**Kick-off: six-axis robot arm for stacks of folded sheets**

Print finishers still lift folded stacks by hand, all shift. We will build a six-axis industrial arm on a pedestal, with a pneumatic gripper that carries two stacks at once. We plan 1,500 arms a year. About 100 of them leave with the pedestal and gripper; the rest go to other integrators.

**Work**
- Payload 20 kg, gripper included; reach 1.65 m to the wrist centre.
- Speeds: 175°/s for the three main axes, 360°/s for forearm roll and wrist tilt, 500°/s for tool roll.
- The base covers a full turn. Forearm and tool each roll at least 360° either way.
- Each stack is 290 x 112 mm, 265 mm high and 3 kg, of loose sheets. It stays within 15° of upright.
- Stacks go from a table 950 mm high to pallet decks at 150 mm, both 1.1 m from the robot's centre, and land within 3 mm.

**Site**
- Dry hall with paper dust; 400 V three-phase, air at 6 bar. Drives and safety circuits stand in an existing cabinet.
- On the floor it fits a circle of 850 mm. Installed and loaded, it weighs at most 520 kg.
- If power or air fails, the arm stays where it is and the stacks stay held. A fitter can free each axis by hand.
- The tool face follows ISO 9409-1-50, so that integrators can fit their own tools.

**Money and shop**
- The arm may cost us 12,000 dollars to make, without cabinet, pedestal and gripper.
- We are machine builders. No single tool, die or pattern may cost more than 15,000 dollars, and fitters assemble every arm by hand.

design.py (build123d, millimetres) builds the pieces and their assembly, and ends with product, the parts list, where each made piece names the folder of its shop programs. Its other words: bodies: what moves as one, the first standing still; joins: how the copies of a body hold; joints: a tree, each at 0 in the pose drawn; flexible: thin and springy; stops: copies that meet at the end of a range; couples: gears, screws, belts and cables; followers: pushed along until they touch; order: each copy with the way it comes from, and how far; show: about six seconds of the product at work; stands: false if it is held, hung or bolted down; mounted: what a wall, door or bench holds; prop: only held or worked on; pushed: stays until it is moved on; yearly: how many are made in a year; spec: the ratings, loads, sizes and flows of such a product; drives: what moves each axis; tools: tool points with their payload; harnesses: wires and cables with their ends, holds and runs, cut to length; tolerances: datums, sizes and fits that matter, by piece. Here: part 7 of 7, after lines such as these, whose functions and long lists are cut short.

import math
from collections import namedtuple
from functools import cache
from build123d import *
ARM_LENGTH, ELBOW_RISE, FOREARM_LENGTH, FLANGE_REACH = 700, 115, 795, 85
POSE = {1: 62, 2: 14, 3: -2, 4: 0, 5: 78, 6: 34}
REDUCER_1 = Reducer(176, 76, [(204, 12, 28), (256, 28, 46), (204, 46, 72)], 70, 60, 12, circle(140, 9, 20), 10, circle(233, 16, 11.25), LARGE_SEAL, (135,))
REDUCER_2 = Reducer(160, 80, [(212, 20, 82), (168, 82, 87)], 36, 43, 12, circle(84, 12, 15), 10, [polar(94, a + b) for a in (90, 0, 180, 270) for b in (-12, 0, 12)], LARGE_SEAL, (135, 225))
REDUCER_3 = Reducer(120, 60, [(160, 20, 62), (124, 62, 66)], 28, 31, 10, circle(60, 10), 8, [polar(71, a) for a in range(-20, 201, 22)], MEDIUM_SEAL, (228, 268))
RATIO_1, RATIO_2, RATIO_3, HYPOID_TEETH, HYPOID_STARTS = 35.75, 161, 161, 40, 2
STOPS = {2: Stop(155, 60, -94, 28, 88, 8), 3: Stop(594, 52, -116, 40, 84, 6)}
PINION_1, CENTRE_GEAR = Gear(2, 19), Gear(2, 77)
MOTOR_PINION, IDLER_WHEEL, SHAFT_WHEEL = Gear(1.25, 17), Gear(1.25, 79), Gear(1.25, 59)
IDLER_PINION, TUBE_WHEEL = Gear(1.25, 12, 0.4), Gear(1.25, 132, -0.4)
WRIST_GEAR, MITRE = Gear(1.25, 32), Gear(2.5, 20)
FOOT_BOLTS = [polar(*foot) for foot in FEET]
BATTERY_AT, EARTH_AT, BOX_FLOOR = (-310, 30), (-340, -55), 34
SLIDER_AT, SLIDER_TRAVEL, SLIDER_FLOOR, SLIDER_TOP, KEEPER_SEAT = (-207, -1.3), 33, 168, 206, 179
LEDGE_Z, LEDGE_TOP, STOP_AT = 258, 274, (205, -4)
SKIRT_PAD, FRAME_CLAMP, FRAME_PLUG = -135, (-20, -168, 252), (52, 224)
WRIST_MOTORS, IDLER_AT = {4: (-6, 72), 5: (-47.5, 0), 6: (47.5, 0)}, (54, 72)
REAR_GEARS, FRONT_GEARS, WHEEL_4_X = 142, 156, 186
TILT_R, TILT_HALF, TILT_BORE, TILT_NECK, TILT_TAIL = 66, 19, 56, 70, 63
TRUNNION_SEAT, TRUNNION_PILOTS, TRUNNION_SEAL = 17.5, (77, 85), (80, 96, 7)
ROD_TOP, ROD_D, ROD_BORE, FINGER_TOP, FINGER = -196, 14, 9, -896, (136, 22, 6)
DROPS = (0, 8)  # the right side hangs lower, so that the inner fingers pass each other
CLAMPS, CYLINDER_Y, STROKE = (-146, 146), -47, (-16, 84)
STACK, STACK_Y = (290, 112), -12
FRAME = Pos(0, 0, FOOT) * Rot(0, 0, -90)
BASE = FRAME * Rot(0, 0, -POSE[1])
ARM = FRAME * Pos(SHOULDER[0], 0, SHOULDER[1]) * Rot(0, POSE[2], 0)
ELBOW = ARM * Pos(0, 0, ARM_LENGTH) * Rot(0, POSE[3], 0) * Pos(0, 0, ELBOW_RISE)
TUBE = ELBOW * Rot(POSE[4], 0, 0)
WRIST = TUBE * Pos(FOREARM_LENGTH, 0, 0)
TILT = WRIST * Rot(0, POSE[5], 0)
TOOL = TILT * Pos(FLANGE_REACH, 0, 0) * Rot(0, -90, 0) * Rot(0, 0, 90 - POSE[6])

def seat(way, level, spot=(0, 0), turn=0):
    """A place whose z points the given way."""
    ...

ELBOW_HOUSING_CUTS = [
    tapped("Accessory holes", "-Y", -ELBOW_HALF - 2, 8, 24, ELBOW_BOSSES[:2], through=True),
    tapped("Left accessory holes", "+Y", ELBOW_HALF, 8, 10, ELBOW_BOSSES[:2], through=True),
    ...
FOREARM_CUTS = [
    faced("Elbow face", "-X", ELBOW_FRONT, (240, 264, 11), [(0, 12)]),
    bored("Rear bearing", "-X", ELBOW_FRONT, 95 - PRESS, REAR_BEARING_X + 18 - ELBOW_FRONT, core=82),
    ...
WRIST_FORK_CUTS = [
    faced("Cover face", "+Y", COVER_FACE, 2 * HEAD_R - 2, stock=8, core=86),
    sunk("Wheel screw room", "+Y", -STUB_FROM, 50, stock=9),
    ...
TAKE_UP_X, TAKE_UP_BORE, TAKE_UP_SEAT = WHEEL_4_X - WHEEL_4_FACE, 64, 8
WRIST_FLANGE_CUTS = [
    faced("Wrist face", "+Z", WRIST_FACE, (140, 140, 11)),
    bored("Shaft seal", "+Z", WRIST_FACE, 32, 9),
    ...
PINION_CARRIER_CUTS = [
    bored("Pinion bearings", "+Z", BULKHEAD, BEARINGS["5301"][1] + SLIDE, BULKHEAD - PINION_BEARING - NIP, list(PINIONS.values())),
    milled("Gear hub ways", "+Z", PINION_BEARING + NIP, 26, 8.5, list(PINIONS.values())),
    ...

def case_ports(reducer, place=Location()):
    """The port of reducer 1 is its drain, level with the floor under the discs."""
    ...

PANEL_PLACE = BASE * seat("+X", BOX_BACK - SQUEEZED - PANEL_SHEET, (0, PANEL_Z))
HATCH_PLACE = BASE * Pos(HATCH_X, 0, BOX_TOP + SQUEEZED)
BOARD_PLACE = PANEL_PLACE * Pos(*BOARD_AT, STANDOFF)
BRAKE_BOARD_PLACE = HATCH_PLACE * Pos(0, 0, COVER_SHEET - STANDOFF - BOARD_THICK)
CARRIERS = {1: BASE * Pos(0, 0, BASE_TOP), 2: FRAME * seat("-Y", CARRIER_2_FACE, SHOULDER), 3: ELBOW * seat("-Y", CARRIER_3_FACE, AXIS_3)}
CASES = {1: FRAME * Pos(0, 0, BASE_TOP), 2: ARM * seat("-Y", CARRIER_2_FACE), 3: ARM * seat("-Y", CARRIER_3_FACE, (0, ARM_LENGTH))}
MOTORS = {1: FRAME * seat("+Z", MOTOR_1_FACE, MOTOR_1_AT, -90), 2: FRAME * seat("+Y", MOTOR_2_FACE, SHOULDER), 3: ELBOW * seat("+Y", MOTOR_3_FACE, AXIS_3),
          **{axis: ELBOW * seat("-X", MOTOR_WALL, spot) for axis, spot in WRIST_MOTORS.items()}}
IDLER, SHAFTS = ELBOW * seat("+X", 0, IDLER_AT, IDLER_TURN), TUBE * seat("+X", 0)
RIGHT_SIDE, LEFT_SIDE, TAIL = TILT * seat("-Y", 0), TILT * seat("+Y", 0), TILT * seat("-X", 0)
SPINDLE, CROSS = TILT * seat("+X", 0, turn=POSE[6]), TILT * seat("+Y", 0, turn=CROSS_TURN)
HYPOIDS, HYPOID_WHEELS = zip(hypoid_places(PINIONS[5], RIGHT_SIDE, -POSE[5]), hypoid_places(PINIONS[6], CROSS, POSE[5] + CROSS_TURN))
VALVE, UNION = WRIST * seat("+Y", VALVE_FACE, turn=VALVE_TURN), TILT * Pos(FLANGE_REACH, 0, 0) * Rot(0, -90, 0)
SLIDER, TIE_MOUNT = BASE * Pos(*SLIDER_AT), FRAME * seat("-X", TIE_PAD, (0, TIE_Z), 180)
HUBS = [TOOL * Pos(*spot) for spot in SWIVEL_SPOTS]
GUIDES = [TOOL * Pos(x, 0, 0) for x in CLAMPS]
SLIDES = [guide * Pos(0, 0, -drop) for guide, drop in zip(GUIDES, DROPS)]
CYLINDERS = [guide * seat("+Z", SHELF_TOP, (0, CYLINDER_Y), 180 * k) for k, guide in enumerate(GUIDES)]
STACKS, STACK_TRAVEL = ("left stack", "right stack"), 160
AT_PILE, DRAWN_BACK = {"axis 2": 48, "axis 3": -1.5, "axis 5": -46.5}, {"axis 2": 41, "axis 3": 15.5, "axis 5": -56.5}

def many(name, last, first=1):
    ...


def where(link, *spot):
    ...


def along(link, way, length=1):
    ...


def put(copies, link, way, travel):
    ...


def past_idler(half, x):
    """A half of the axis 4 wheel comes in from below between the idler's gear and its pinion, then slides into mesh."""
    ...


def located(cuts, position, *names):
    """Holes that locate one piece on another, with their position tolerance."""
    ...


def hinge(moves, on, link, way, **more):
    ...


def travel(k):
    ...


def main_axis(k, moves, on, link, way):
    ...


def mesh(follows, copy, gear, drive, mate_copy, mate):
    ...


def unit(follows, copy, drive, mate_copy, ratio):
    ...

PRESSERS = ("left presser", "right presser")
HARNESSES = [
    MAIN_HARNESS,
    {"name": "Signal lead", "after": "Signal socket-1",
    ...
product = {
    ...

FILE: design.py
    # Screws of the joints and the stop are class 12.9 on degreased faces. Threads without a lock nut get anaerobic locker, and the faces of the forearm,
    # the tubular shaft and the trunnions flange sealant; neither is listed
    # Axes 1 to 4 run in oil (axis 1 is filled to 20 mm under its filler, over the pinion), the wrist in grease. 42CrMo4 comes quenched and tempered, A356 in temper T6.
    # The wheels of the drive shafts and the mitre gears go on cold, with retaining compound that fills the play of their keys and squares.
    # The wrist cover's bearing slides onto the cross shaft with a medium-strength compound, so that closing the wrist loads neither balls nor teeth.
    # The trunnion dowels slide in by hand with the same compound, which fills their play, so that no press force reaches the stub bearing.
    "joins": [
        ["Cable tube-1", "Base-1", "press"],
        ["Cable tube seal-1", "Frame-1", "press"],
        ["Centre gear bearing inner ring-1", "Reducer 1 input gear-1", "press"],
        ["Centre gear bearing outer ring-1", "Frame-1", "press"],
        ["Axis 1 pinion-1", "Large motor rotor-1", "press"],
        ["Stop pin-1", "Stop bracket-1", "weld"],  # a fillet all round, throat 5
        ["Edge bush-1", "Base-1", "press"],
        ["Edge bush-2", "Cable tube-1", "press"],
        *([buffer, "Base-1", "press"] for buffer in many("Axis 1 buffer", 2)),
        ["Reducer 2 input gear-1", "Large motor rotor-2", "press"],
        ["Reducer 3 input gear-1", "Medium motor rotor-1", "press"],
        ["Grommet-1", "Elbow housing-1", "press"],
        ["Idler bearing inner ring-1", "Idler shaft-1", "press"],
        ["Idler bearing outer ring-2", "Forearm-1", "press"],
        ["Idler wave washer-1", "Elbow housing-1", "press"],
        ["Outer shaft wave washer-1", "Axis 4 wheel-1", "press"],
        ["Inner shaft wave washer-1", "Pinion carrier-1", "press"],
        ["Inner shaft bearing inner ring-1", "Inner shaft-1", "press"],
        ["Idler gear-1", "Idler shaft-1", "press"],
        ["Dowel-1", "Elbow housing-1", "press"],
        ["Dowel-2", "Elbow housing-1", "press"],
        ["Idler bearing inner ring-2", "Idler shaft-1", "press"],
        ["Rear tube bearing inner ring-1", "Tubular shaft-1", "press"],
        ["Rear tube bearing outer ring-1", "Forearm-1", "press"],
        ["Front tube bearing inner ring-1", "Tubular shaft-1", "press"],
        ["Front tube bearing outer ring-1", "Forearm-1", "press"],
        ["Tube seal-1", "Forearm-1", "press"],
        ["Outer shaft bearing inner ring-1", "Outer shaft-1", "press"],
        ["Outer shaft bearing inner ring-2", "Outer shaft-1", "press"],
        ["Outer shaft bearing outer ring-2", "Wrist flange-1", "press"],
        ["Outer shaft seal-1", "Wrist flange-1", "press"],
        ["Inner shaft seal-1", "Outer shaft-1", "press"],
        ["Axis 5 wheel-1", "Outer shaft-1", "glue"],
        ["Outer shaft gear-1", "Outer shaft-1", "glue"],
        ["Axis 6 wheel-1", "Inner shaft-1", "glue"],
        ["Inner shaft gear-1", "Inner shaft-1", "glue"],
        ["Wrist motor pinion-1", "Small motor rotor-1", "press"],
        ["Wrist motor pinion-2", "Small motor rotor-2", "press"],
        ["Wrist motor pinion-3", "Small motor rotor-3", "press"],
        ["Stub bearing inner ring-1", "Drive trunnion-1", "press"],
        ["Stub bearing outer ring-1", "Wrist fork-1", "press"],
        ["Trunnion seal-1", "Wrist fork-1", "press"],
        ["Spindle needle bearing-1", "Tilt housing-1", "press"],
        ["Seal collar-1", "Tilt housing-1", "press"],
        ["Flange seal-1", "Seal collar-1", "press"],
        ["Mitre gear-1", "Tool flange-1", "glue"],
        ["Mitre gear-2", "Cross shaft-1", "glue"],
        *([dowel, "Tilt housing-1", "glue"] for dowel in many("Trunnion dowel", 2)),
        *([dowel, "Wrist flange-1", "press"] for dowel in many("Wrist dowel", 2)),
        *([cup, "Wrist fork-1", "press"] for cup in many("Pinion needle bearing", 2)),
        ["Torque pin-1", "Tilt housing-1", "press"],
        ["Tilt bearing inner ring-1", "Bearing trunnion-1", "press"],
        ["Tilt bearing outer ring-1", "Wrist fork-1", "press"],
        ["Cross shaft needle bearing-1", "Bearing trunnion-1", "press"],
        ["Stub bearing inner ring-2", "Cross shaft-1", "glue"],
        ["Stub bearing outer ring-2", "Wrist cover-1", "press"],
        ["End cap-1", "Wrist fork-1", "press"],
        ["Inner shaft bearing inner ring-2", "Inner shaft-1", "press"],
        ["Pinion bearing outer ring-1", "Wrist fork-1", "press"],
        ["Pinion bearing outer ring-2", "Wrist fork-1", "press"],
        ["Standoff-1", "Connector plate-1", "press"],
        ["Standoff-2", "Connector plate-1", "press"],
        ["Standoff-3", "Connector plate-1", "press"],
        ["Standoff-4", "Connector plate-1", "press"],
        ["Standoff-5", "Hatch cover-1", "press"],
        ["Standoff-6", "Hatch cover-1", "press"],
        ["Standoff-7", "Hatch cover-1", "press"],
        ["Standoff-8", "Hatch cover-1", "press"],
        ["Standoff-9", "Hatch cover-1", "press"],
        ["Standoff-10", "Hatch cover-1", "press"],
        ["Button membrane-1", "Hatch cover-1", "glue"],
        ["Pedestal tube-1", "Floor plate-1", "weld"],
        ["Pedestal top-1", "Pedestal tube-1", "weld"],
        ["Foot pad-1", "Pedestal top-1", "weld"],
        ["Foot pad-2", "Pedestal top-1", "weld"],
        ["Foot pad-3", "Pedestal top-1", "weld"],
        ["Dowel-3", "Tool flange-1", "press"],
        *([dowel, part, "press"] for dowel, part in zip(many("Gripper dowel", 3), ("Adapter-1", "Column-1", "Gripper beam-1"))),
        ["Finger bush-1", "Gripper beam-1", "press"],
        ["Finger bush-2", "Gripper beam-1", "press"],
        ["Finger bush-3", "Gripper beam-1", "press"],
        ["Finger bush-4", "Gripper beam-1", "press"],
        *([f"Hub circlip-{k}", f"Finger hub-{k}", "snap"] for k in range(1, 5)),
        ["Swivel finger-1", "Finger rod-1", "weld"],
        ["Swivel finger-2", "Finger rod-2", "weld"],
        ["Swivel finger-3", "Finger rod-3", "weld"],
        ["Swivel finger-4", "Finger rod-4", "weld"],
        ["Union bush-1", "Union ring-1", "press"],
        ["Union bush-1", "Torque pin-1", "press"],
        ["Splitter-1", "Union rotor-1", "press"],
        ["Splitter-2", "Union rotor-1", "press"],
    ],
    "joints": [
        main_axis(1, "frame", "base", FRAME, "+Z"),
        main_axis(2, "lower arm", "frame", ARM, "+Y"),
        main_axis(3, "elbow", "lower arm", ARM * Pos(0, 0, ARM_LENGTH), "+Y"),
        main_axis(4, "wrist", "elbow", TUBE, "+X"),
        main_axis(5, "tilt", "wrist", WRIST, "+Y"),
        main_axis(6, "tool", "tilt", TILT, "+X"),
        hinge("stop slider", "base", SLIDER * Pos(0, 0, SLIDER_FLOOR), "+Y", type="slide", range=[-SLIDER_TRAVEL, SLIDER_TRAVEL]),
        hinge("centre gear", "frame", FRAME, "+Z"),
        hinge("rotor 1", "frame", MOTORS[1], "+Z"),
        hinge("rotor 2", "frame", MOTORS[2], "+Z"),
        hinge("rotor 3", "elbow", MOTORS[3], "+Z"),
        *(hinge(f"rotor {k}", "elbow", MOTORS[k], "-Z") for k in WRIST_MOTORS),
        hinge("idler", "elbow", IDLER, "+Z"),
        hinge("outer shaft", "wrist", SHAFTS, "+Z"),
        hinge("inner shaft", "wrist", SHAFTS, "+Z"),
        hinge("pinion 5", "wrist", HYPOIDS[0], "+Z"),
        hinge("pinion 6", "wrist", HYPOIDS[1], "+Z"),
        hinge("cross shaft", "tilt", CROSS, "+Z"),
        *(hinge(f"finger {k + 1}", "tool", hub, "+Z", range=[0, 90] if k % 2 else [-90, 0]) for k, hub in enumerate(HUBS)),
        *(hinge(name, "tool", barrel, "+Z", type="slide", range=[end + drop for end in STROKE]) for name, barrel, drop in zip(PRESSERS, CYLINDERS, DROPS)),
        # The stacks are clamped by the pressers, and come loose only when these lift
        *(hinge(name, "tool", slide * Pos(0, STACK_Y, FINGER_TOP), "-Y", type="slide", range=[0, STACK_TRAVEL], loose=True) for name, slide in zip(STACKS, SLIDES)),
    ],
    # The stop pin reaches the slider 9 degrees before each end of axis 1, and stops with it
    "stops": [
        *({"joint": "stop slider", "at": at, "between": ["Stop slider-1", f"Axis 1 buffer-{k}"]} for k, at in ((1, SLIDER_TRAVEL), (2, -SLIDER_TRAVEL))),
        *({"joint": f"axis {k}", "at": at, "between": [buffer, casting]} for k, casting in zip(STOPS, ("Frame-1", "Elbow housing-1")) for buffer, at in zip(many(f"Axis {k} buffer", 2), travel(k))),
        *({"joint": name, "at": end + DROPS[k], "between": [f"Piston rod-{k + 1}", f"Cylinder-{k + 1}"]} for k, name in enumerate(PRESSERS) for end in STROKE),
    ],
    "followers": [{"joint": "stop slider", "between": ["Stop slider-1", "Stop pin-1"], "pushed": True}],

    # The wrist is a differential: rotors 5 and 6 also follow axis 4, and pinion 6 also follows axis 5. Each has its main drive only
    "couples": [
        unit("centre gear", "Reducer 1 input gear-1", "axis 1", "Reducer 1 crank-1", RATIO_1),
        mesh("rotor 1", "Axis 1 pinion-1", PINION_1, "centre gear", "Reducer 1 input gear-1", CENTRE_GEAR),
        unit("rotor 2", "Reducer 2 input gear-1", "axis 2", "Reducer 2 case-1", -RATIO_2),  # by way of the cranks and discs
        unit("rotor 3", "Reducer 3 input gear-1", "axis 3", "Reducer 3 crank-1", RATIO_3),
        mesh("idler", "Idler shaft-1", IDLER_PINION, "axis 4", "Axis 4 wheel-1", TUBE_WHEEL),
        mesh("rotor 4", "Wrist motor pinion-1", MOTOR_PINION, "idler", "Idler gear-1", IDLER_WHEEL),
        unit("pinion 5", "Hypoid pinion-1", "axis 5", "Hypoid wheel-1", -HYPOID_TEETH / HYPOID_STARTS),
        mesh("outer shaft", "Outer shaft gear-1", WRIST_GEAR, "pinion 5", "Pinion gear-1", WRIST_GEAR),
        mesh("rotor 5", "Wrist motor pinion-2", MOTOR_PINION, "outer shaft", "Axis 5 wheel-1", SHAFT_WHEEL),
        mesh("cross shaft", "Mitre gear-2", MITRE, "axis 6", "Mitre gear-1", MITRE),
        unit("pinion 6", "Hypoid pinion-2", "cross shaft", "Hypoid wheel-2", HYPOID_TEETH / HYPOID_STARTS),
        mesh("inner shaft", "Inner shaft gear-1", WRIST_GEAR, "pinion 6", "Pinion gear-2", WRIST_GEAR),
        mesh("rotor 6", "Wrist motor pinion-3", MOTOR_PINION, "inner shaft", "Axis 6 wheel-1", SHAFT_WHEEL),
    ],
    # Rated: the lesser of what the gearing bears when slow, and the motor's standstill torque x ratio x efficiency:
    # 11.5 x 145 x 0.83, 11.5 x 161 x 0.87, 4.7 x 161 x 0.85, 2 x 51 x 0.94, 2 x 69 x 0.7 twice. The mitre pair limits axis 6: 285 MPa at its roots when rated.
    # The 20 kg of payload include the gripper, which works hanging: the controller allows the wrist 36 N m of static load.
    # The wrist's brakes hold 102, 139 and 139 N m at the joints; dropped in motion they put 132 and 83 N m through the gears of axes 5 and 6.
    # Motor 6 turns with axis 4 as well as with axis 5
    "drives": [
        {"joint": "axis 1", "by": ["Large motor stator-1", "Large motor rotor-1"], "rated": 950, "peak": 2400, "speed": 175, "brake": True},
        {"joint": "axis 2", "by": ["Large motor stator-2", "Large motor rotor-2"], "rated": 1600, "peak": 3000, "speed": 175, "brake": True},
        {"joint": "axis 3", "by": ["Medium motor stator-1", "Medium motor rotor-1"], "rated": 640, "peak": 1150, "speed": 175, "brake": True},
        {"joint": "axis 4", "by": ["Small motor stator-1", "Small motor rotor-1"], "rated": 95, "peak": 200, "speed": 360, "brake": True},
        {"joint": "axis 5", "by": ["Small motor stator-2", "Small motor rotor-2"], "rated": 88, "peak": 170, "speed": 360, "brake": True, "with": "axis 4"},
        {"joint": "axis 6", "by": ["Small motor stator-3", "Small motor rotor-3"], "rated": 45, "peak": 90, "speed": 500, "brake": True, "with": "axis 5"},
        *({"joint": f"finger {k}", "by": [f"Swivel actuator-{k}", f"Swivel shaft-{k}"], "rated": 2.5, "peak": 2.5, "speed": 360} for k in range(1, 5)),
        *({"joint": name, "by": [f"Cylinder-{k + 1}", f"Piston rod-{k + 1}"], "rated": 100, "peak": 120, "speed": 300} for k, name in enumerate(PRESSERS)),
    ],
    "tools": [{"on": "Tool flange-1", "at": where(TOOL), "payload_kg": 20}],
    "harnesses": HARNESSES,
    "tolerances": {
        "Elbow housing": located(ELBOW_HOUSING_CUTS, 0.03, "Dowels"),
        "Forearm": located(FOREARM_CUTS, 0.03, "Dowels"),
        "Wrist flange": located(WRIST_FLANGE_CUTS, 0.02, "Dowels"),
        "Wrist fork": located(WRIST_FORK_CUTS, 0.02, "Dowels", "Pinion bearings"),
        "Pinion carrier": located(PINION_CARRIER_CUTS, 0.02, "Pinion bearings"),
    },
    "order": [
        {"put": ["Base-1"]},
        put(["Cable tube-1"], BASE, "+Z", 60),
        put(["Edge bush-1"], BASE, "-Z", 150),
        put(["Edge bush-2"], BASE, "+Z", 30),
        put(many("Axis 1 buffer", 2), BASE, "+Z", 30),
        put(["Stop slider-1"], BASE, "+Z", 30),
        put(["Stop keeper-1"], BASE, "+Z", 40),
        put(many("Keeper screw", 8), BASE, "+Z", 30),
        {"put": ["Base clamp-1"], "path": [along(BASE, "+Z", 20), along(BASE, "-X", 200)]},
        put(many("Blanking plug", 6), BASE, "+Z", 28),
        put(["Large O-ring-1"], BASE, "+Z", 160),
        {"group": "frame unit", "steps": [
            {"put": ["Frame-1"]},
            put(["Cable tube seal-1"], FRAME, "-Z", 100),
            put(["Centre gear bearing inner ring-1", "Centre gear bearing outer ring-1"], FRAME, "-Z", 100),
            put(["Reducer 1 O-ring-1"], FRAME, "-Z", 20),
            put(["Reducer 1 carrier-1", "Reducer 1 case-1", *many("Reducer 1 disc", 2), *many("Reducer 1 crank", 3), "Reducer 1 input gear-1"], FRAME, "-Z", 120),
            put(many("Reducer 1 case screw", 16), FRAME, "-Z", 55),
        ]},
        put(["@frame unit"], FRAME, "+Z", 180),
        put(many("Reducer 1 carrier screw", 9), BASE, "-Z", 180),
        put(["Oil drain plug-1"], case_ports(REDUCER_1, CASES[1])[0], "+Z", 20),
        put(["Tie mount-1"], FRAME, "-X", 30),
        put(["Tie mount screw-1"], FRAME, "-X", 30),
        {"group": "motor 1", "steps": [
            {"put": ["Large motor housing-1", "Large motor stator-1", "Large motor rotor-1", "Large motor brake-1", "Large motor resolver-1"]},
            put(["Large O-ring-2"], MOTORS[1], "-Z", 60),
            put(["Axis 1 pinion-1"], FRAME, "-Z", 60),
        ]},
        put(["@motor 1"], FRAME, "+Z", 100),
        put(many("Large motor screw", 4), MOTORS[1], "+Z", 260),
        put(["Oil plug-1"], FRAME, "-Y", 30),
        put(["Filler plug-1", "Vent plug-1"], FRAME, "+Z", 30),
        {"group": "stop", "steps": [
            {"put": ["Stop bracket-1"]},
            put(["Stop pin-1"], FRAME, "-Z", 30),
        ]},
        put(["@stop"], FRAME, "+X", 100),
        put(many("Stop screw", 4), FRAME * Pos(*STOP_AT), "-Z", 40),
        put(["Large O-ring-3"], FRAME, "-Y", 40),
        put(["Reducer 2 carrier-1", "Reducer 2 case-1", *many("Reducer 2 disc", 2), *many("Reducer 2 crank", 3)], FRAME, "-Y", 140),
        put(many("Reducer 2 carrier screw", 12), CARRIERS[2], "-Z", 120),
        put(["Oil plug-2"], case_ports(REDUCER_2, CASES[2])[0], "+Z", 20),
        put(["Oil plug-3"], case_ports(REDUCER_2, CASES[2])[1], "+Z", 20),
        put(["Reducer 2 O-ring-1"], FRAME, "-Y", 20),
        {"group": "motor 2", "steps": [
            {"put": ["Large motor housing-2", "Large motor stator-2", "Large motor rotor-2", "Large motor brake-2", "Large motor resolver-2"]},
            put(["Large O-ring-4"], MOTORS[2], "-Z", 60),
            put(["Reducer 2 input gear-1"], MOTORS[2], "-Z", 60),
        ]},
        put(["@motor 2"], FRAME, "+Y", 80),
        put(many("Large motor screw", 8, 5), MOTORS[2], "+Z", 260),
        put(["Cable bracket-1"], FRAME, "-Y", 40),
        put(many("Bracket screw", 2), FRAME * seat("-Y", SKIRT_PAD, FRAME_CLAMP[::2]), "+Z", 70),
        put(["Arm clamp-1"], FRAME, "+Z", 40),
        put(["Lower arm-1"], ARM, "-Y", 80),
        put(many("Inner shoulder screw", 3), ARM, "-Y", 110),
        put(many("Shoulder screw", 9), ARM, "-Y", 110),
        put(["Damper-1"], ARM, "+X", 30),
        put(["Damper screw-1"], ARM, "+X", 36),
        *(put([f"Axis {k} {name}-{side}" for k in STOPS], ARM, way, 80) for side, way in enumerate(("-X", "+X"), 1) for name in ("buffer", "buffer screw")),
        put(many("Arm clamp", 3, 2), ARM, "-Y", 40),
        {"group": "elbow unit", "steps": [
            {"put": ["Elbow housing-1"]},
            put(many("Blanking plug", 8, 7), ELBOW, "-Y", 28),
            put(many("Blanking plug", 10, 9), ELBOW, "+Y", 28),
            put(["Drain plug-1"], ELBOW, "-Y", 28),
            put(["Oil plug-4"], ELBOW, "+Y", 30),
            put(["Medium O-ring-1"], ELBOW, "-Y", 40),
            put(["Reducer 3 carrier-1", "Reducer 3 case-1", *many("Reducer 3 disc", 2), *many("Reducer 3 crank", 3)], ELBOW, "-Y", 100),
            put(["Pressure ring-1"], ELBOW, "+Y", 220),
            put(many("Reducer 3 carrier screw", 10), CARRIERS[3], "-Z", 240),
            put(["Oil plug-5"], case_ports(REDUCER_3, CASES[3])[0], "+Z", 20),
            put(["Oil plug-6"], case_ports(REDUCER_3, CASES[3])[1], "+Z", 20),
            put(["Reducer 3 O-ring-1"], ELBOW, "-Y", 20),
            {"group": "motor 3", "steps": [
                {"put": ["Medium motor housing-1", "Medium motor stator-1", "Medium motor rotor-1", "Medium motor brake-1", "Medium motor resolver-1"]},
                put(["Motor 3 O-ring-1"], MOTORS[3], "-Z", 50),
                put(["Reducer 3 input gear-1"], MOTORS[3], "-Z", 50),
            ]},
            put(["@motor 3"], ELBOW, "+Y", 230),
            put(many("Medium motor screw", 4), MOTORS[3], "+Z", 200),
        ]},
        put(["@elbow unit"], ELBOW, "+Y", 80),
        put(many("Elbow screw", 11), ARM, "-Y", 110),
        put(["Idler wave washer-1"], ELBOW, "+X", 90),
        put(many("Dowel", 2), ELBOW, "+X", 20),
        {"group": "forearm unit", "steps": [
            {"put": ["Forearm-1"]},
            put(["Oil plug-7"], ELBOW, "+X", 30),
            put(["Rear tube bearing inner ring-1", "Rear tube bearing outer ring-1"], ELBOW, "-X", 40),
            put(["Front tube bearing inner ring-1", "Front tube bearing outer ring-1"], ELBOW, "+X", 50),
            put(["Tube seal-1"], ELBOW, "+X", 30),
            put(["Tubular shaft-1"], ELBOW, "+X", 420),
            put(["Tube shim-1"], ELBOW, "-X", 30),
            {"group": "idler unit", "steps": [
                {"put": ["Idler shaft-1"]},
                put(["Short key-1"], IDLER, "+X", 20),
                put(["Idler gear-1"], ELBOW, "-X", 40),
                put(["Idler bearing inner ring-1", "Idler bearing outer ring-1"], ELBOW, "-X", 20),
                put(["Idler bearing inner ring-2", "Idler bearing outer ring-2"], ELBOW, "+X", 30),
            ]},
            put(["@idler unit"], ELBOW, "-X", 30),
            {"group": "axis 4 wheel", "steps": [
                {"put": ["Axis 4 wheel-1"]},
                put(["Outer shaft wave washer-1"], ELBOW, "+X", 30),
            ]},
            past_idler("@axis 4 wheel", WHEEL_4_X),
            put(many("Wheel screw", 8), SHAFTS, "-Z", 50),
            past_idler("Take-up wheel-1", TAKE_UP_X),
            {"group": "outer shaft", "steps": [
                {"put": ["Outer shaft-1"]},
                put(["Outer shaft bearing inner ring-1", "Outer shaft bearing outer ring-1"], ELBOW, "-X", 60),
            ]},
            put(["@outer shaft"], ELBOW, "+X", 460),
            {"group": "wrist flange", "steps": [
                {"put": ["Wrist flange-1"]},
                put(["Outer shaft bearing inner ring-2", "Outer shaft bearing outer ring-2"], ELBOW, "-X", 30),
            ]},
            put(["@wrist flange"], ELBOW, "+X", 110),
            put(many("Flange screw", 8), SHAFTS, "+Z", 110),
            put(["Outer shaft seal-1"], ELBOW, "+X", 110),
            put(["Inner shaft seal-1"], ELBOW, "+X", 20),
            put(many("Short key", 3, 2), SHAFTS, "+X", 20),
            put(["Axis 5 wheel-1"], ELBOW, "-X", 30),
            put(["Outer shaft gear-1"], ELBOW, "+X", 30),
            put(["Inner shaft-1"], ELBOW, "+X", 560),
            put(many("Short key", 5, 4), SHAFTS, "+X", 20),
            put(["Axis 6 wheel-1"], ELBOW, "-X", 30),
            put(["Inner shaft gear-1"], ELBOW, "+X", 30),
            put(["Inner shaft bearing inner ring-1", "Inner shaft bearing outer ring-1"], ELBOW, "-X", 20),
            put(["Inner shaft bearing inner ring-2", "Inner shaft bearing outer ring-2"], ELBOW, "+X", 20),
        ]},
        put(["@forearm unit"], ELBOW, "+X", 100),
        put(many("Forearm screw", 7), ELBOW, "+X", 45),
        put(many("Take-up screw", 4), ELBOW, "-X", 270),
        {"group": "motor 4", "steps": [
            {"put": ["Small motor housing-1", "Small motor stator-1", "Small motor rotor-1", "Small motor brake-1", "Small motor resolver-1"]},
            put(["Small O-ring-1"], MOTORS[4], "-Z", 50),
            put(["Wrist motor pinion-1"], ELBOW, "+X", 40),
        ]},
        put(["@motor 4"], ELBOW, "-X", 260),
        {"group": "motor 5", "steps": [
            {"put": ["Small motor housing-2", "Small motor stator-2", "Small motor rotor-2", "Small motor brake-2", "Small motor resolver-2"]},
            put(["Small O-ring-2"], MOTORS[5], "-Z", 50),
            put(["Wrist motor pinion-2"], ELBOW, "+X", 40),
        ]},
        put(["@motor 5"], ELBOW, "-X", 260),
        {"group": "motor 6", "steps": [
            {"put": ["Small motor housing-3", "Small motor stator-3", "Small motor rotor-3", "Small motor brake-3", "Small motor resolver-3"]},
            put(["Small O-ring-3"], MOTORS[6], "-Z", 50),
            put(["Wrist motor pinion-3"], ELBOW, "+X", 40),
        ]},
        put(["@motor 6"], ELBOW, "-X", 260),
        put(many("Small motor screw", 12), ELBOW, "-X", 220),
        put(["Wrist O-ring-1"], ELBOW, "+X", 110),
        put(many("Wrist dowel", 2), ELBOW, "+X", 20),
        {"group": "wrist unit", "steps": [
            {"put": ["Wrist fork-1"]},
            put(many("Pinion needle bearing", 2), WRIST, "-X", 150),
            put(["Stub shim-1"], WRIST, "+Y", 160),
            put(["Stub bearing inner ring-1", "Stub bearing outer ring-1"], WRIST, "+Y", 160),
            {"group": "drive trunnion", "steps": [
                {"put": ["Drive trunnion-1"]},
                put(["Wheel shim-1"], WRIST, "-Y", 50),
                put(["Hypoid wheel-1"], WRIST, "-Y", 50),
                put(many("Hypoid screw", 8), RIGHT_SIDE, "+Z", 34),
            ]},
            put(["@drive trunnion"], WRIST, "+Y", 160),
            put(["Trunnion seal-1"], WRIST, "+Y", 110),
            {"group": "tilt unit", "steps": [
                {"put": ["Tilt housing-1"]},
                put(["Spindle needle bearing-1"], TILT, "+X", 40),
                put(["Seal collar-1"], TILT, "+X", 30),
                put(["Flange seal-1"], TILT, "+X", 20),
                put(["Oil plug-8"], TILT, "-Z", 30),
                put(["Oil plug-9"], TILT, "+Z", 30),
                put(["Torque pin-1"], TILT, "+X", 60),
            ]},
            {"put": ["@tilt unit"], "path": [along(TILT, "+Y", TILT_HALF - TRUNNION_SEAT + 0.2), along(TILT, "+X", 170)]},
            put(many("Trunnion dowel", 2), TILT, "+Y", 100),
            put(["Mitre gear-1"], TILT, "+Y", 100),
            put(["Tool flange-1"], TILT, "+X", 170),
            put(["Inner spacer-1"], TAIL, "+Z", 100),
            put(["Spindle shim-1"], TAIL, "+Z", 50),
            put(["Flange bearing inner ring-1", "Flange bearing outer ring-1"], TAIL, "+Z", 50),
            put(["Flange bearing inner ring-2", "Flange bearing outer ring-2"], TAIL, "+Z", 50),
            put(["Spindle washer-1"], TAIL, "+Z", 40),
            put(["Spindle screw-1"], TAIL, "+Z", 50),
            put(["Bearing nut-1"], TAIL, "+Z", 40),
            {"group": "bearing trunnion", "steps": [
                {"put": ["Bearing trunnion-1"]},
                put(["Tilt bearing inner ring-1", "Tilt bearing outer ring-1"], WRIST, "+Y", 40),
                put(["Cross shaft needle bearing-1"], WRIST, "+Y", 30),
                put(["Cross shaft-1"], WRIST, "+Y", 50),
                put(["Mitre shim-1"], WRIST, "-Y", 40),
                put(["Mitre gear-2"], WRIST, "-Y", 40),
                put(["Mitre washer-1"], CROSS, "-Z", 8),
                put(["Mitre screw-1"], CROSS, "-Z", 20),
            ]},
            put(["@bearing trunnion"], WRIST, "+Y", 90),
            put(many("Trunnion screw", 6), LEFT_SIDE, "+Z", 110),
            put(["Wheel shim-2"], WRIST, "+Y", 50),
            put(["Hypoid wheel-2"], WRIST, "+Y", 50),
            put(many("Hypoid screw", 16, 9), CROSS, "+Z", 34),
            put(["Cover O-ring-1"], WRIST, "+Y", 30),
            {"group": "wrist cover", "steps": [
                {"put": ["Wrist cover-1"]},
                put(["Stub shim-2"], WRIST, "-Y", 60),
                put(["Stub bearing inner ring-2", "Stub bearing outer ring-2"], WRIST, "-Y", 60),
            ]},
            put(["@wrist cover"], WRIST, "+Y", 60),
            put(many("Cover screw", 8), WRIST, "+Y", 36),
            put(["End cap-1"], WRIST, "-Y", 20),
            {"group": "pinion unit", "steps": [
                {"put": ["Pinion carrier-1"]},
                put(["Inner shaft wave washer-1"], WRIST, "-X", 20),
                {"group": "hypoid pinion 5", "steps": [
                    {"put": ["Hypoid pinion-1"]},
                    put(["Pinion shim-1"], WRIST, "-X", 80),
                    put(["Pinion bearing inner ring-1", "Pinion bearing outer ring-1"], WRIST, "-X", 80),
                    put(["Long key-1"], HYPOIDS[0], "+X", 20),
                ]},
                put(["@hypoid pinion 5"], WRIST, "+X", 70),
                put(["Pinion gear-1"], WRIST, "-X", 70),
                put(["End washer-1"], HYPOIDS[0], "-Z", 8),
                put(["End screw-1"], HYPOIDS[0], "-Z", 16),
                {"group": "hypoid pinion 6", "steps": [
                    {"put": ["Hypoid pinion-2"]},
                    put(["Pinion shim-2"], WRIST, "-X", 80),
                    put(["Pinion bearing inner ring-2", "Pinion bearing outer ring-2"], WRIST, "-X", 80),
                    put(["Long key-2"], HYPOIDS[1], "+X", 20),
                ]},
                put(["@hypoid pinion 6"], WRIST, "+X", 70),
                put(["Pinion gear-2"], WRIST, "-X", 70),
                put(["End washer-2"], HYPOIDS[1], "-Z", 8),
                put(["End screw-2"], HYPOIDS[1], "-Z", 16),
            ]},
            put(["@pinion unit"], WRIST, "-X", 180),
            put(many("Carrier screw", 4), WRIST, "-X", 130),
            put(many("Grease plug", 3), WRIST, "+Z", 30),
            put(many("Grease plug", 6, 4), WRIST, "-Z", 30),
        ]},
        put(["@wrist unit"], WRIST, "+X", 120),
        {"put": ["Wrist screw-1", "Wrist screw-3"], "path": [along(TUBE, "-X", 40), along(TUBE, "-Z", 80)]},
        {"put": ["Wrist screw-2", "Wrist screw-4"], "path": [along(TUBE, "-X", 40), along(TUBE, "+Z", 80)]},
        put(["Valve-1"], WRIST, "+Y", 30),
        put(many("Valve screw", 2), VALVE, "+Z", 45),
        put(["Wrist clamp-1"], WRIST, "+Y", 40),
        put(["Cable plate-1"], ELBOW, "-Z", 80),
        put(many("Cable plate screw", 2), ELBOW, "+X", 36),
        put(["Elbow clamp-1"], ELBOW, "-Z", 80),
        {"group": "lamp", "steps": [
            {"put": ["Lamp bracket-1"]},
            put(["Lamp-1", "Lamp lens-1"], ELBOW, "+Z", 30),
            put(["Thin nut-1"], ELBOW, "-Z", 30),
        ]},
        put(["@lamp"], ELBOW, "+Z", 60),
        put(many("Lamp bracket screw", 2), ELBOW, "+X", 32),
        put(["Battery-1"], BASE, "+Z", 170),
        put(many("Battery screw", 2), BASE * Pos(*BATTERY_AT), "+Z", 170),
        put(["Earth washer-1"], BASE, "+Z", 170),
        # The main harness is laid here, into the open clamps; then they are closed, and the plates and covers go on over their plugs
        put(["Earth screw-1"], BASE, "+Z", 170),
        put(many("Clamp screw", 2), BASE, "-Z", 90),
        put(many("Clamp screw", 4, 3), FRAME, "+Z", 80),
        put(many("Lock nut", 2), FRAME, "-Z", 20),
        put(many("Clamp screw", 8, 5), ARM, "-Y", 90),
        put(many("Clamp screw", 10, 9), ELBOW, "+X", 80),
        put(many("Wrist clamp screw", 2), WRIST, "+Y", 50),
        put(["Grommet-1"], ELBOW, "+X", 30),
        put(["Entry plate-1"], ELBOW, "-Z", 80),
        put(many("Entry screw", 6), ELBOW, "+X", 30),
        put(["Panel gasket-1"], BASE, "-X", 20),
        {"group": "connector plate", "steps": [
            {"put": ["Connector plate-1"]},
            put(many("Standoff", 4), BASE, "-X", 20),
            put(["Measurement board-1"], BASE, "+X", 20),
            put(many("Board screw", 4), BOARD_PLACE, "+Z", 26),
            put(["Power socket-1"], BASE, "-X", 40),
            put(many("Power socket screw", 4), PANEL_PLACE, "-Z", 40),
            put(["Signal socket-1"], BASE, "-X", 30),
            put(many("Signal socket screw", 4), PANEL_PLACE, "-Z", 30),
            put(["Air inlet-1"], BASE, "-X", 30),
            put(["Earth washer-2"], BASE, "+X", 30),
            put(["Plate earth screw-1"], BASE, "+X", 30),
        ]},
        put(["@connector plate"], BASE, "-X", 60),
        put(many("Panel screw", 6), PANEL_PLACE, "-Z", 32),
        put(["Hatch gasket-1"], BASE, "+Z", 20),
        {"group": "brake release unit", "steps": [
            {"put": ["Hatch cover-1"]},
            put(many("Standoff", 10, 5), BASE, "+Z", 20),
            put(["Button membrane-1"], BASE, "+Z", 20),
            put(["Brake release board-1"], BASE, "-Z", 20),
            put(many("Board screw", 10, 5), BRAKE_BOARD_PLACE, "-Z", 26),
        ]},
        put(["@brake release unit"], BASE, "+Z", 50),
        put(many("Panel screw", 10, 7), HATCH_PLACE, "+Z", 32),
        put(["Bottom pan-1"], BASE, "-Z", 60),
        put(many("Pan screw", 6), BASE, "-Z", 60),
        put(["Rear gasket-1"], ELBOW, "-X", 60),
        put(["Rear cover-1"], ELBOW, "-X", 60),
        put(many("Cover screw", 14, 9), ELBOW, "-X", 80),
        put(["Side gasket-1"], ELBOW, "+Y", 40),
        put(["Side cover-1"], ELBOW, "+Y", 40),
        put(many("Cover screw", 20, 15), ELBOW, "+Y", 80),
        {"group": "pedestal", "steps": [
            {"put": ["Floor plate-1"]},
            put(["Pedestal tube-1"], BASE, "+Z", 40),
            put(["Pedestal top-1"], BASE, "+Z", 40),
            put(many("Foot pad", 3), BASE, "+Z", 30),
            put(many("Guide sleeve", 2), BASE, "+Z", 30),
        ]},
        put(["@pedestal"], BASE, "-Z", 60),
        *({"put": [f"{name}-{k}"], "path": [along(BASE, "+Z", 80), along(BASE, spot, 150)]} for name in ("Foot washer", "Foot bolt") for k, spot in enumerate(FOOT_BOLTS, 1)),
        put(["Dowel-3"], TOOL, "-Z", 30),
        put(["Adapter-1"], TOOL, "-Z", 50),
        put(many("Tool screw", 4), TOOL, "-Z", 50),
        put(["Gripper dowel-1"], TOOL, "-Z", 30),
        put(many("Tie rod", 4), TOOL, "-Z", 30),
        {"group": "gripper", "steps": [
            {"put": ["Gripper beam-1"]},
            put(many("Finger bush", 4), TOOL, "+Z", 30),
            put(many("Finger hub", 4), TOOL, "-Z", 50),
            put(many("Hub circlip", 4), TOOL, "+Z", 20),
            put(many("Gripper post", 3), TOOL, "-Z", 30),
            put(many("Post screw", 3), TOOL, "+Z", 50),
            put([*many("Swivel actuator", 4), *many("Swivel shaft", 4)], TOOL, "+Z", 60),
            put(many("Actuator screw", 12), TOOL, "-Z", 50),
            put(many("Shaft set screw", 4), TOOL, "-Y", 50),
            {"group": "finger 1", "steps": [
                {"put": ["Finger rod-1"]},
                put(["Swivel finger-1"], TOOL, "-Z", 20),
            ]},
            put(["@finger 1"], TOOL, "-Z", 40),
            {"group": "finger 2", "steps": [
                {"put": ["Finger rod-2"]},
                put(["Swivel finger-2"], TOOL, "-Z", 20),
            ]},
            put(["@finger 2"], TOOL, "-Z", 40),
            {"group": "finger 3", "steps": [
                {"put": ["Finger rod-3"]},
                put(["Swivel finger-3"], TOOL, "-Z", 20),
            ]},
            put(["@finger 3"], TOOL, "-Z", 40),
            {"group": "finger 4", "steps": [
                {"put": ["Finger rod-4"]},
                put(["Swivel finger-4"], TOOL, "-Z", 20),
            ]},
            put(["@finger 4"], TOOL, "-Z", 40),
            put(many("Rod set screw", 4), TOOL, "-Y", 50),
            put(many("Gripper crossbar", 2), TOOL, "-Y", 30),
            put(many("Crossbar screw", 12), TOOL, "-Y", 36),
            put([*many("Rail", 2), *many("Carriage", 2)], TOOL, "-Y", 30),
            put(many("Rail screw", 6), TOOL, "-Y", 30),
            {"group": "left presser", "steps": [
                {"put": ["Slide plate-1"]},
                put(["Presser-1"], TOOL, "+Y", 130),
                put(many("Presser screw", 4), SLIDES[0], "-Y", 28),
            ]},
            put(["@left presser"], TOOL, "-Y", 40),
            put(many("Carriage screw", 4), SLIDES[0], "-Y", 28),
            {"group": "cylinder 1", "steps": [
                {"put": ["Cylinder bracket-1"]},
                put(["Cylinder-1", "Piston rod-1"], TOOL, "+Z", 230),
                put(["Thin nut-2"], TOOL, "-Z", 230),
                put(["Rod block-1"], TOOL, "-Z", 30),
            ]},
            put(["@cylinder 1"], TOOL, "-Y", 60),
            put(many("Ear screw", 2), GUIDES[0], "-Y", 70),
            put(many("Block screw", 4), SLIDES[0], "-Y", 45),
            {"group": "right presser", "steps": [
                {"put": ["Slide plate-2"]},
                put(["Presser-2"], TOOL, "+Y", 130),
                put(many("Presser screw", 8, 5), SLIDES[1], "-Y", 28),
            ]},
            put(["@right presser"], TOOL, "-Y", 40),
            put(many("Carriage screw", 8, 5), SLIDES[1], "-Y", 28),
            {"group": "cylinder 2", "steps": [
                {"put": ["Cylinder bracket-2"]},
                put(["Cylinder-2", "Piston rod-2"], TOOL, "+Z", 230),
                put(["Thin nut-3"], TOOL, "-Z", 230),
                put(["Rod block-2"], TOOL, "-Z", 30),
            ]},
            put(["@cylinder 2"], TOOL, "-Y", 60),
            put(many("Ear screw", 4, 3), GUIDES[1], "-Y", 70),
            put(many("Block screw", 8, 5), SLIDES[1], "-Y", 45),
            put(many("Elbow fitting", 8), TOOL, "-Y", 30),
            put(many("Elbow fitting", 10, 9), TOOL, "+X", 20),
            put(many("Elbow fitting", 12, 11), TOOL, "-X", 20),
            put(["Gripper dowel-3"], TOOL, "+Z", 30),
            put(["Column-1"], TOOL, "+Z", 30),
            put(["Gripper dowel-2"], TOOL, "+Z", 30),
            {"group": "union", "steps": [
                {"put": ["Union rotor-1", "Union ring-1"]},
                put(["Union bush-1"], TOOL, "+Z", 30),
                put(many("Splitter", 2), TOOL, "-Z", 20),
            ]},
            put(["@union"], TOOL, "+Z", 100),
        ]},
        put(["@gripper"], TOOL, "-Z", 190),
        {"put": many("Lock nut", 4, 3), "path": [along(TOOL, "-Z", 20), along(TOOL, "+Y", 100)]},
        {"put": many("Lock nut", 6, 5), "path": [along(TOOL, "-Z", 20), along(TOOL, "-Y", 100)]},
        put(many("Paper stack", 2), TOOL, "-Y", 160),
    ],
    # One valve works the pressers and the other the fingers: the fingers are in before the pressers land
    # Axis 4 stays at zero and the turns of axes 2, 3 and 5 cancel out, so that the stacks hang upright
    "show": [
        {"move": {"axis 1": -30, "axis 2": -20, "axis 3": 4, "axis 5": 16}, "seconds": 0.8},
        {"move": {"axis 1": -95}, "seconds": 0.8},
        {"move": {**AT_PILE, "axis 6": -POSE[6]}, "seconds": 1.1},
        {"move": {name: 70 for name in PRESSERS}, "seconds": 0.3},
        {"move": {**DRAWN_BACK, **{name: STACK_TRAVEL for name in STACKS}}, "seconds": 0.5},
        {"move": {f"finger {k}": 90 * (-1) ** k for k in range(1, 5)}, "seconds": 0.4},
        {"move": {f"finger {k}": 0 for k in range(1, 5)}, "seconds": 0.4},
        {"move": {**AT_PILE, **{name: 0 for name in STACKS}}, "seconds": 0.5},
        {"move": {name: 0 for name in PRESSERS}, "seconds": 0.3},
        {"move": {f"axis {k}": 0 for k in POSE}, "seconds": 1.4},
    ],
    "stands": False,
    "mounted": ["Floor plate-1"],
    # 272 kg of robot; pedestal (165 kg) and gripper with its stacks (20 kg) are estimates
    "spec": {"grams": 457000, "mates": [["Tool flange-1", "PCD 50"]]},
}
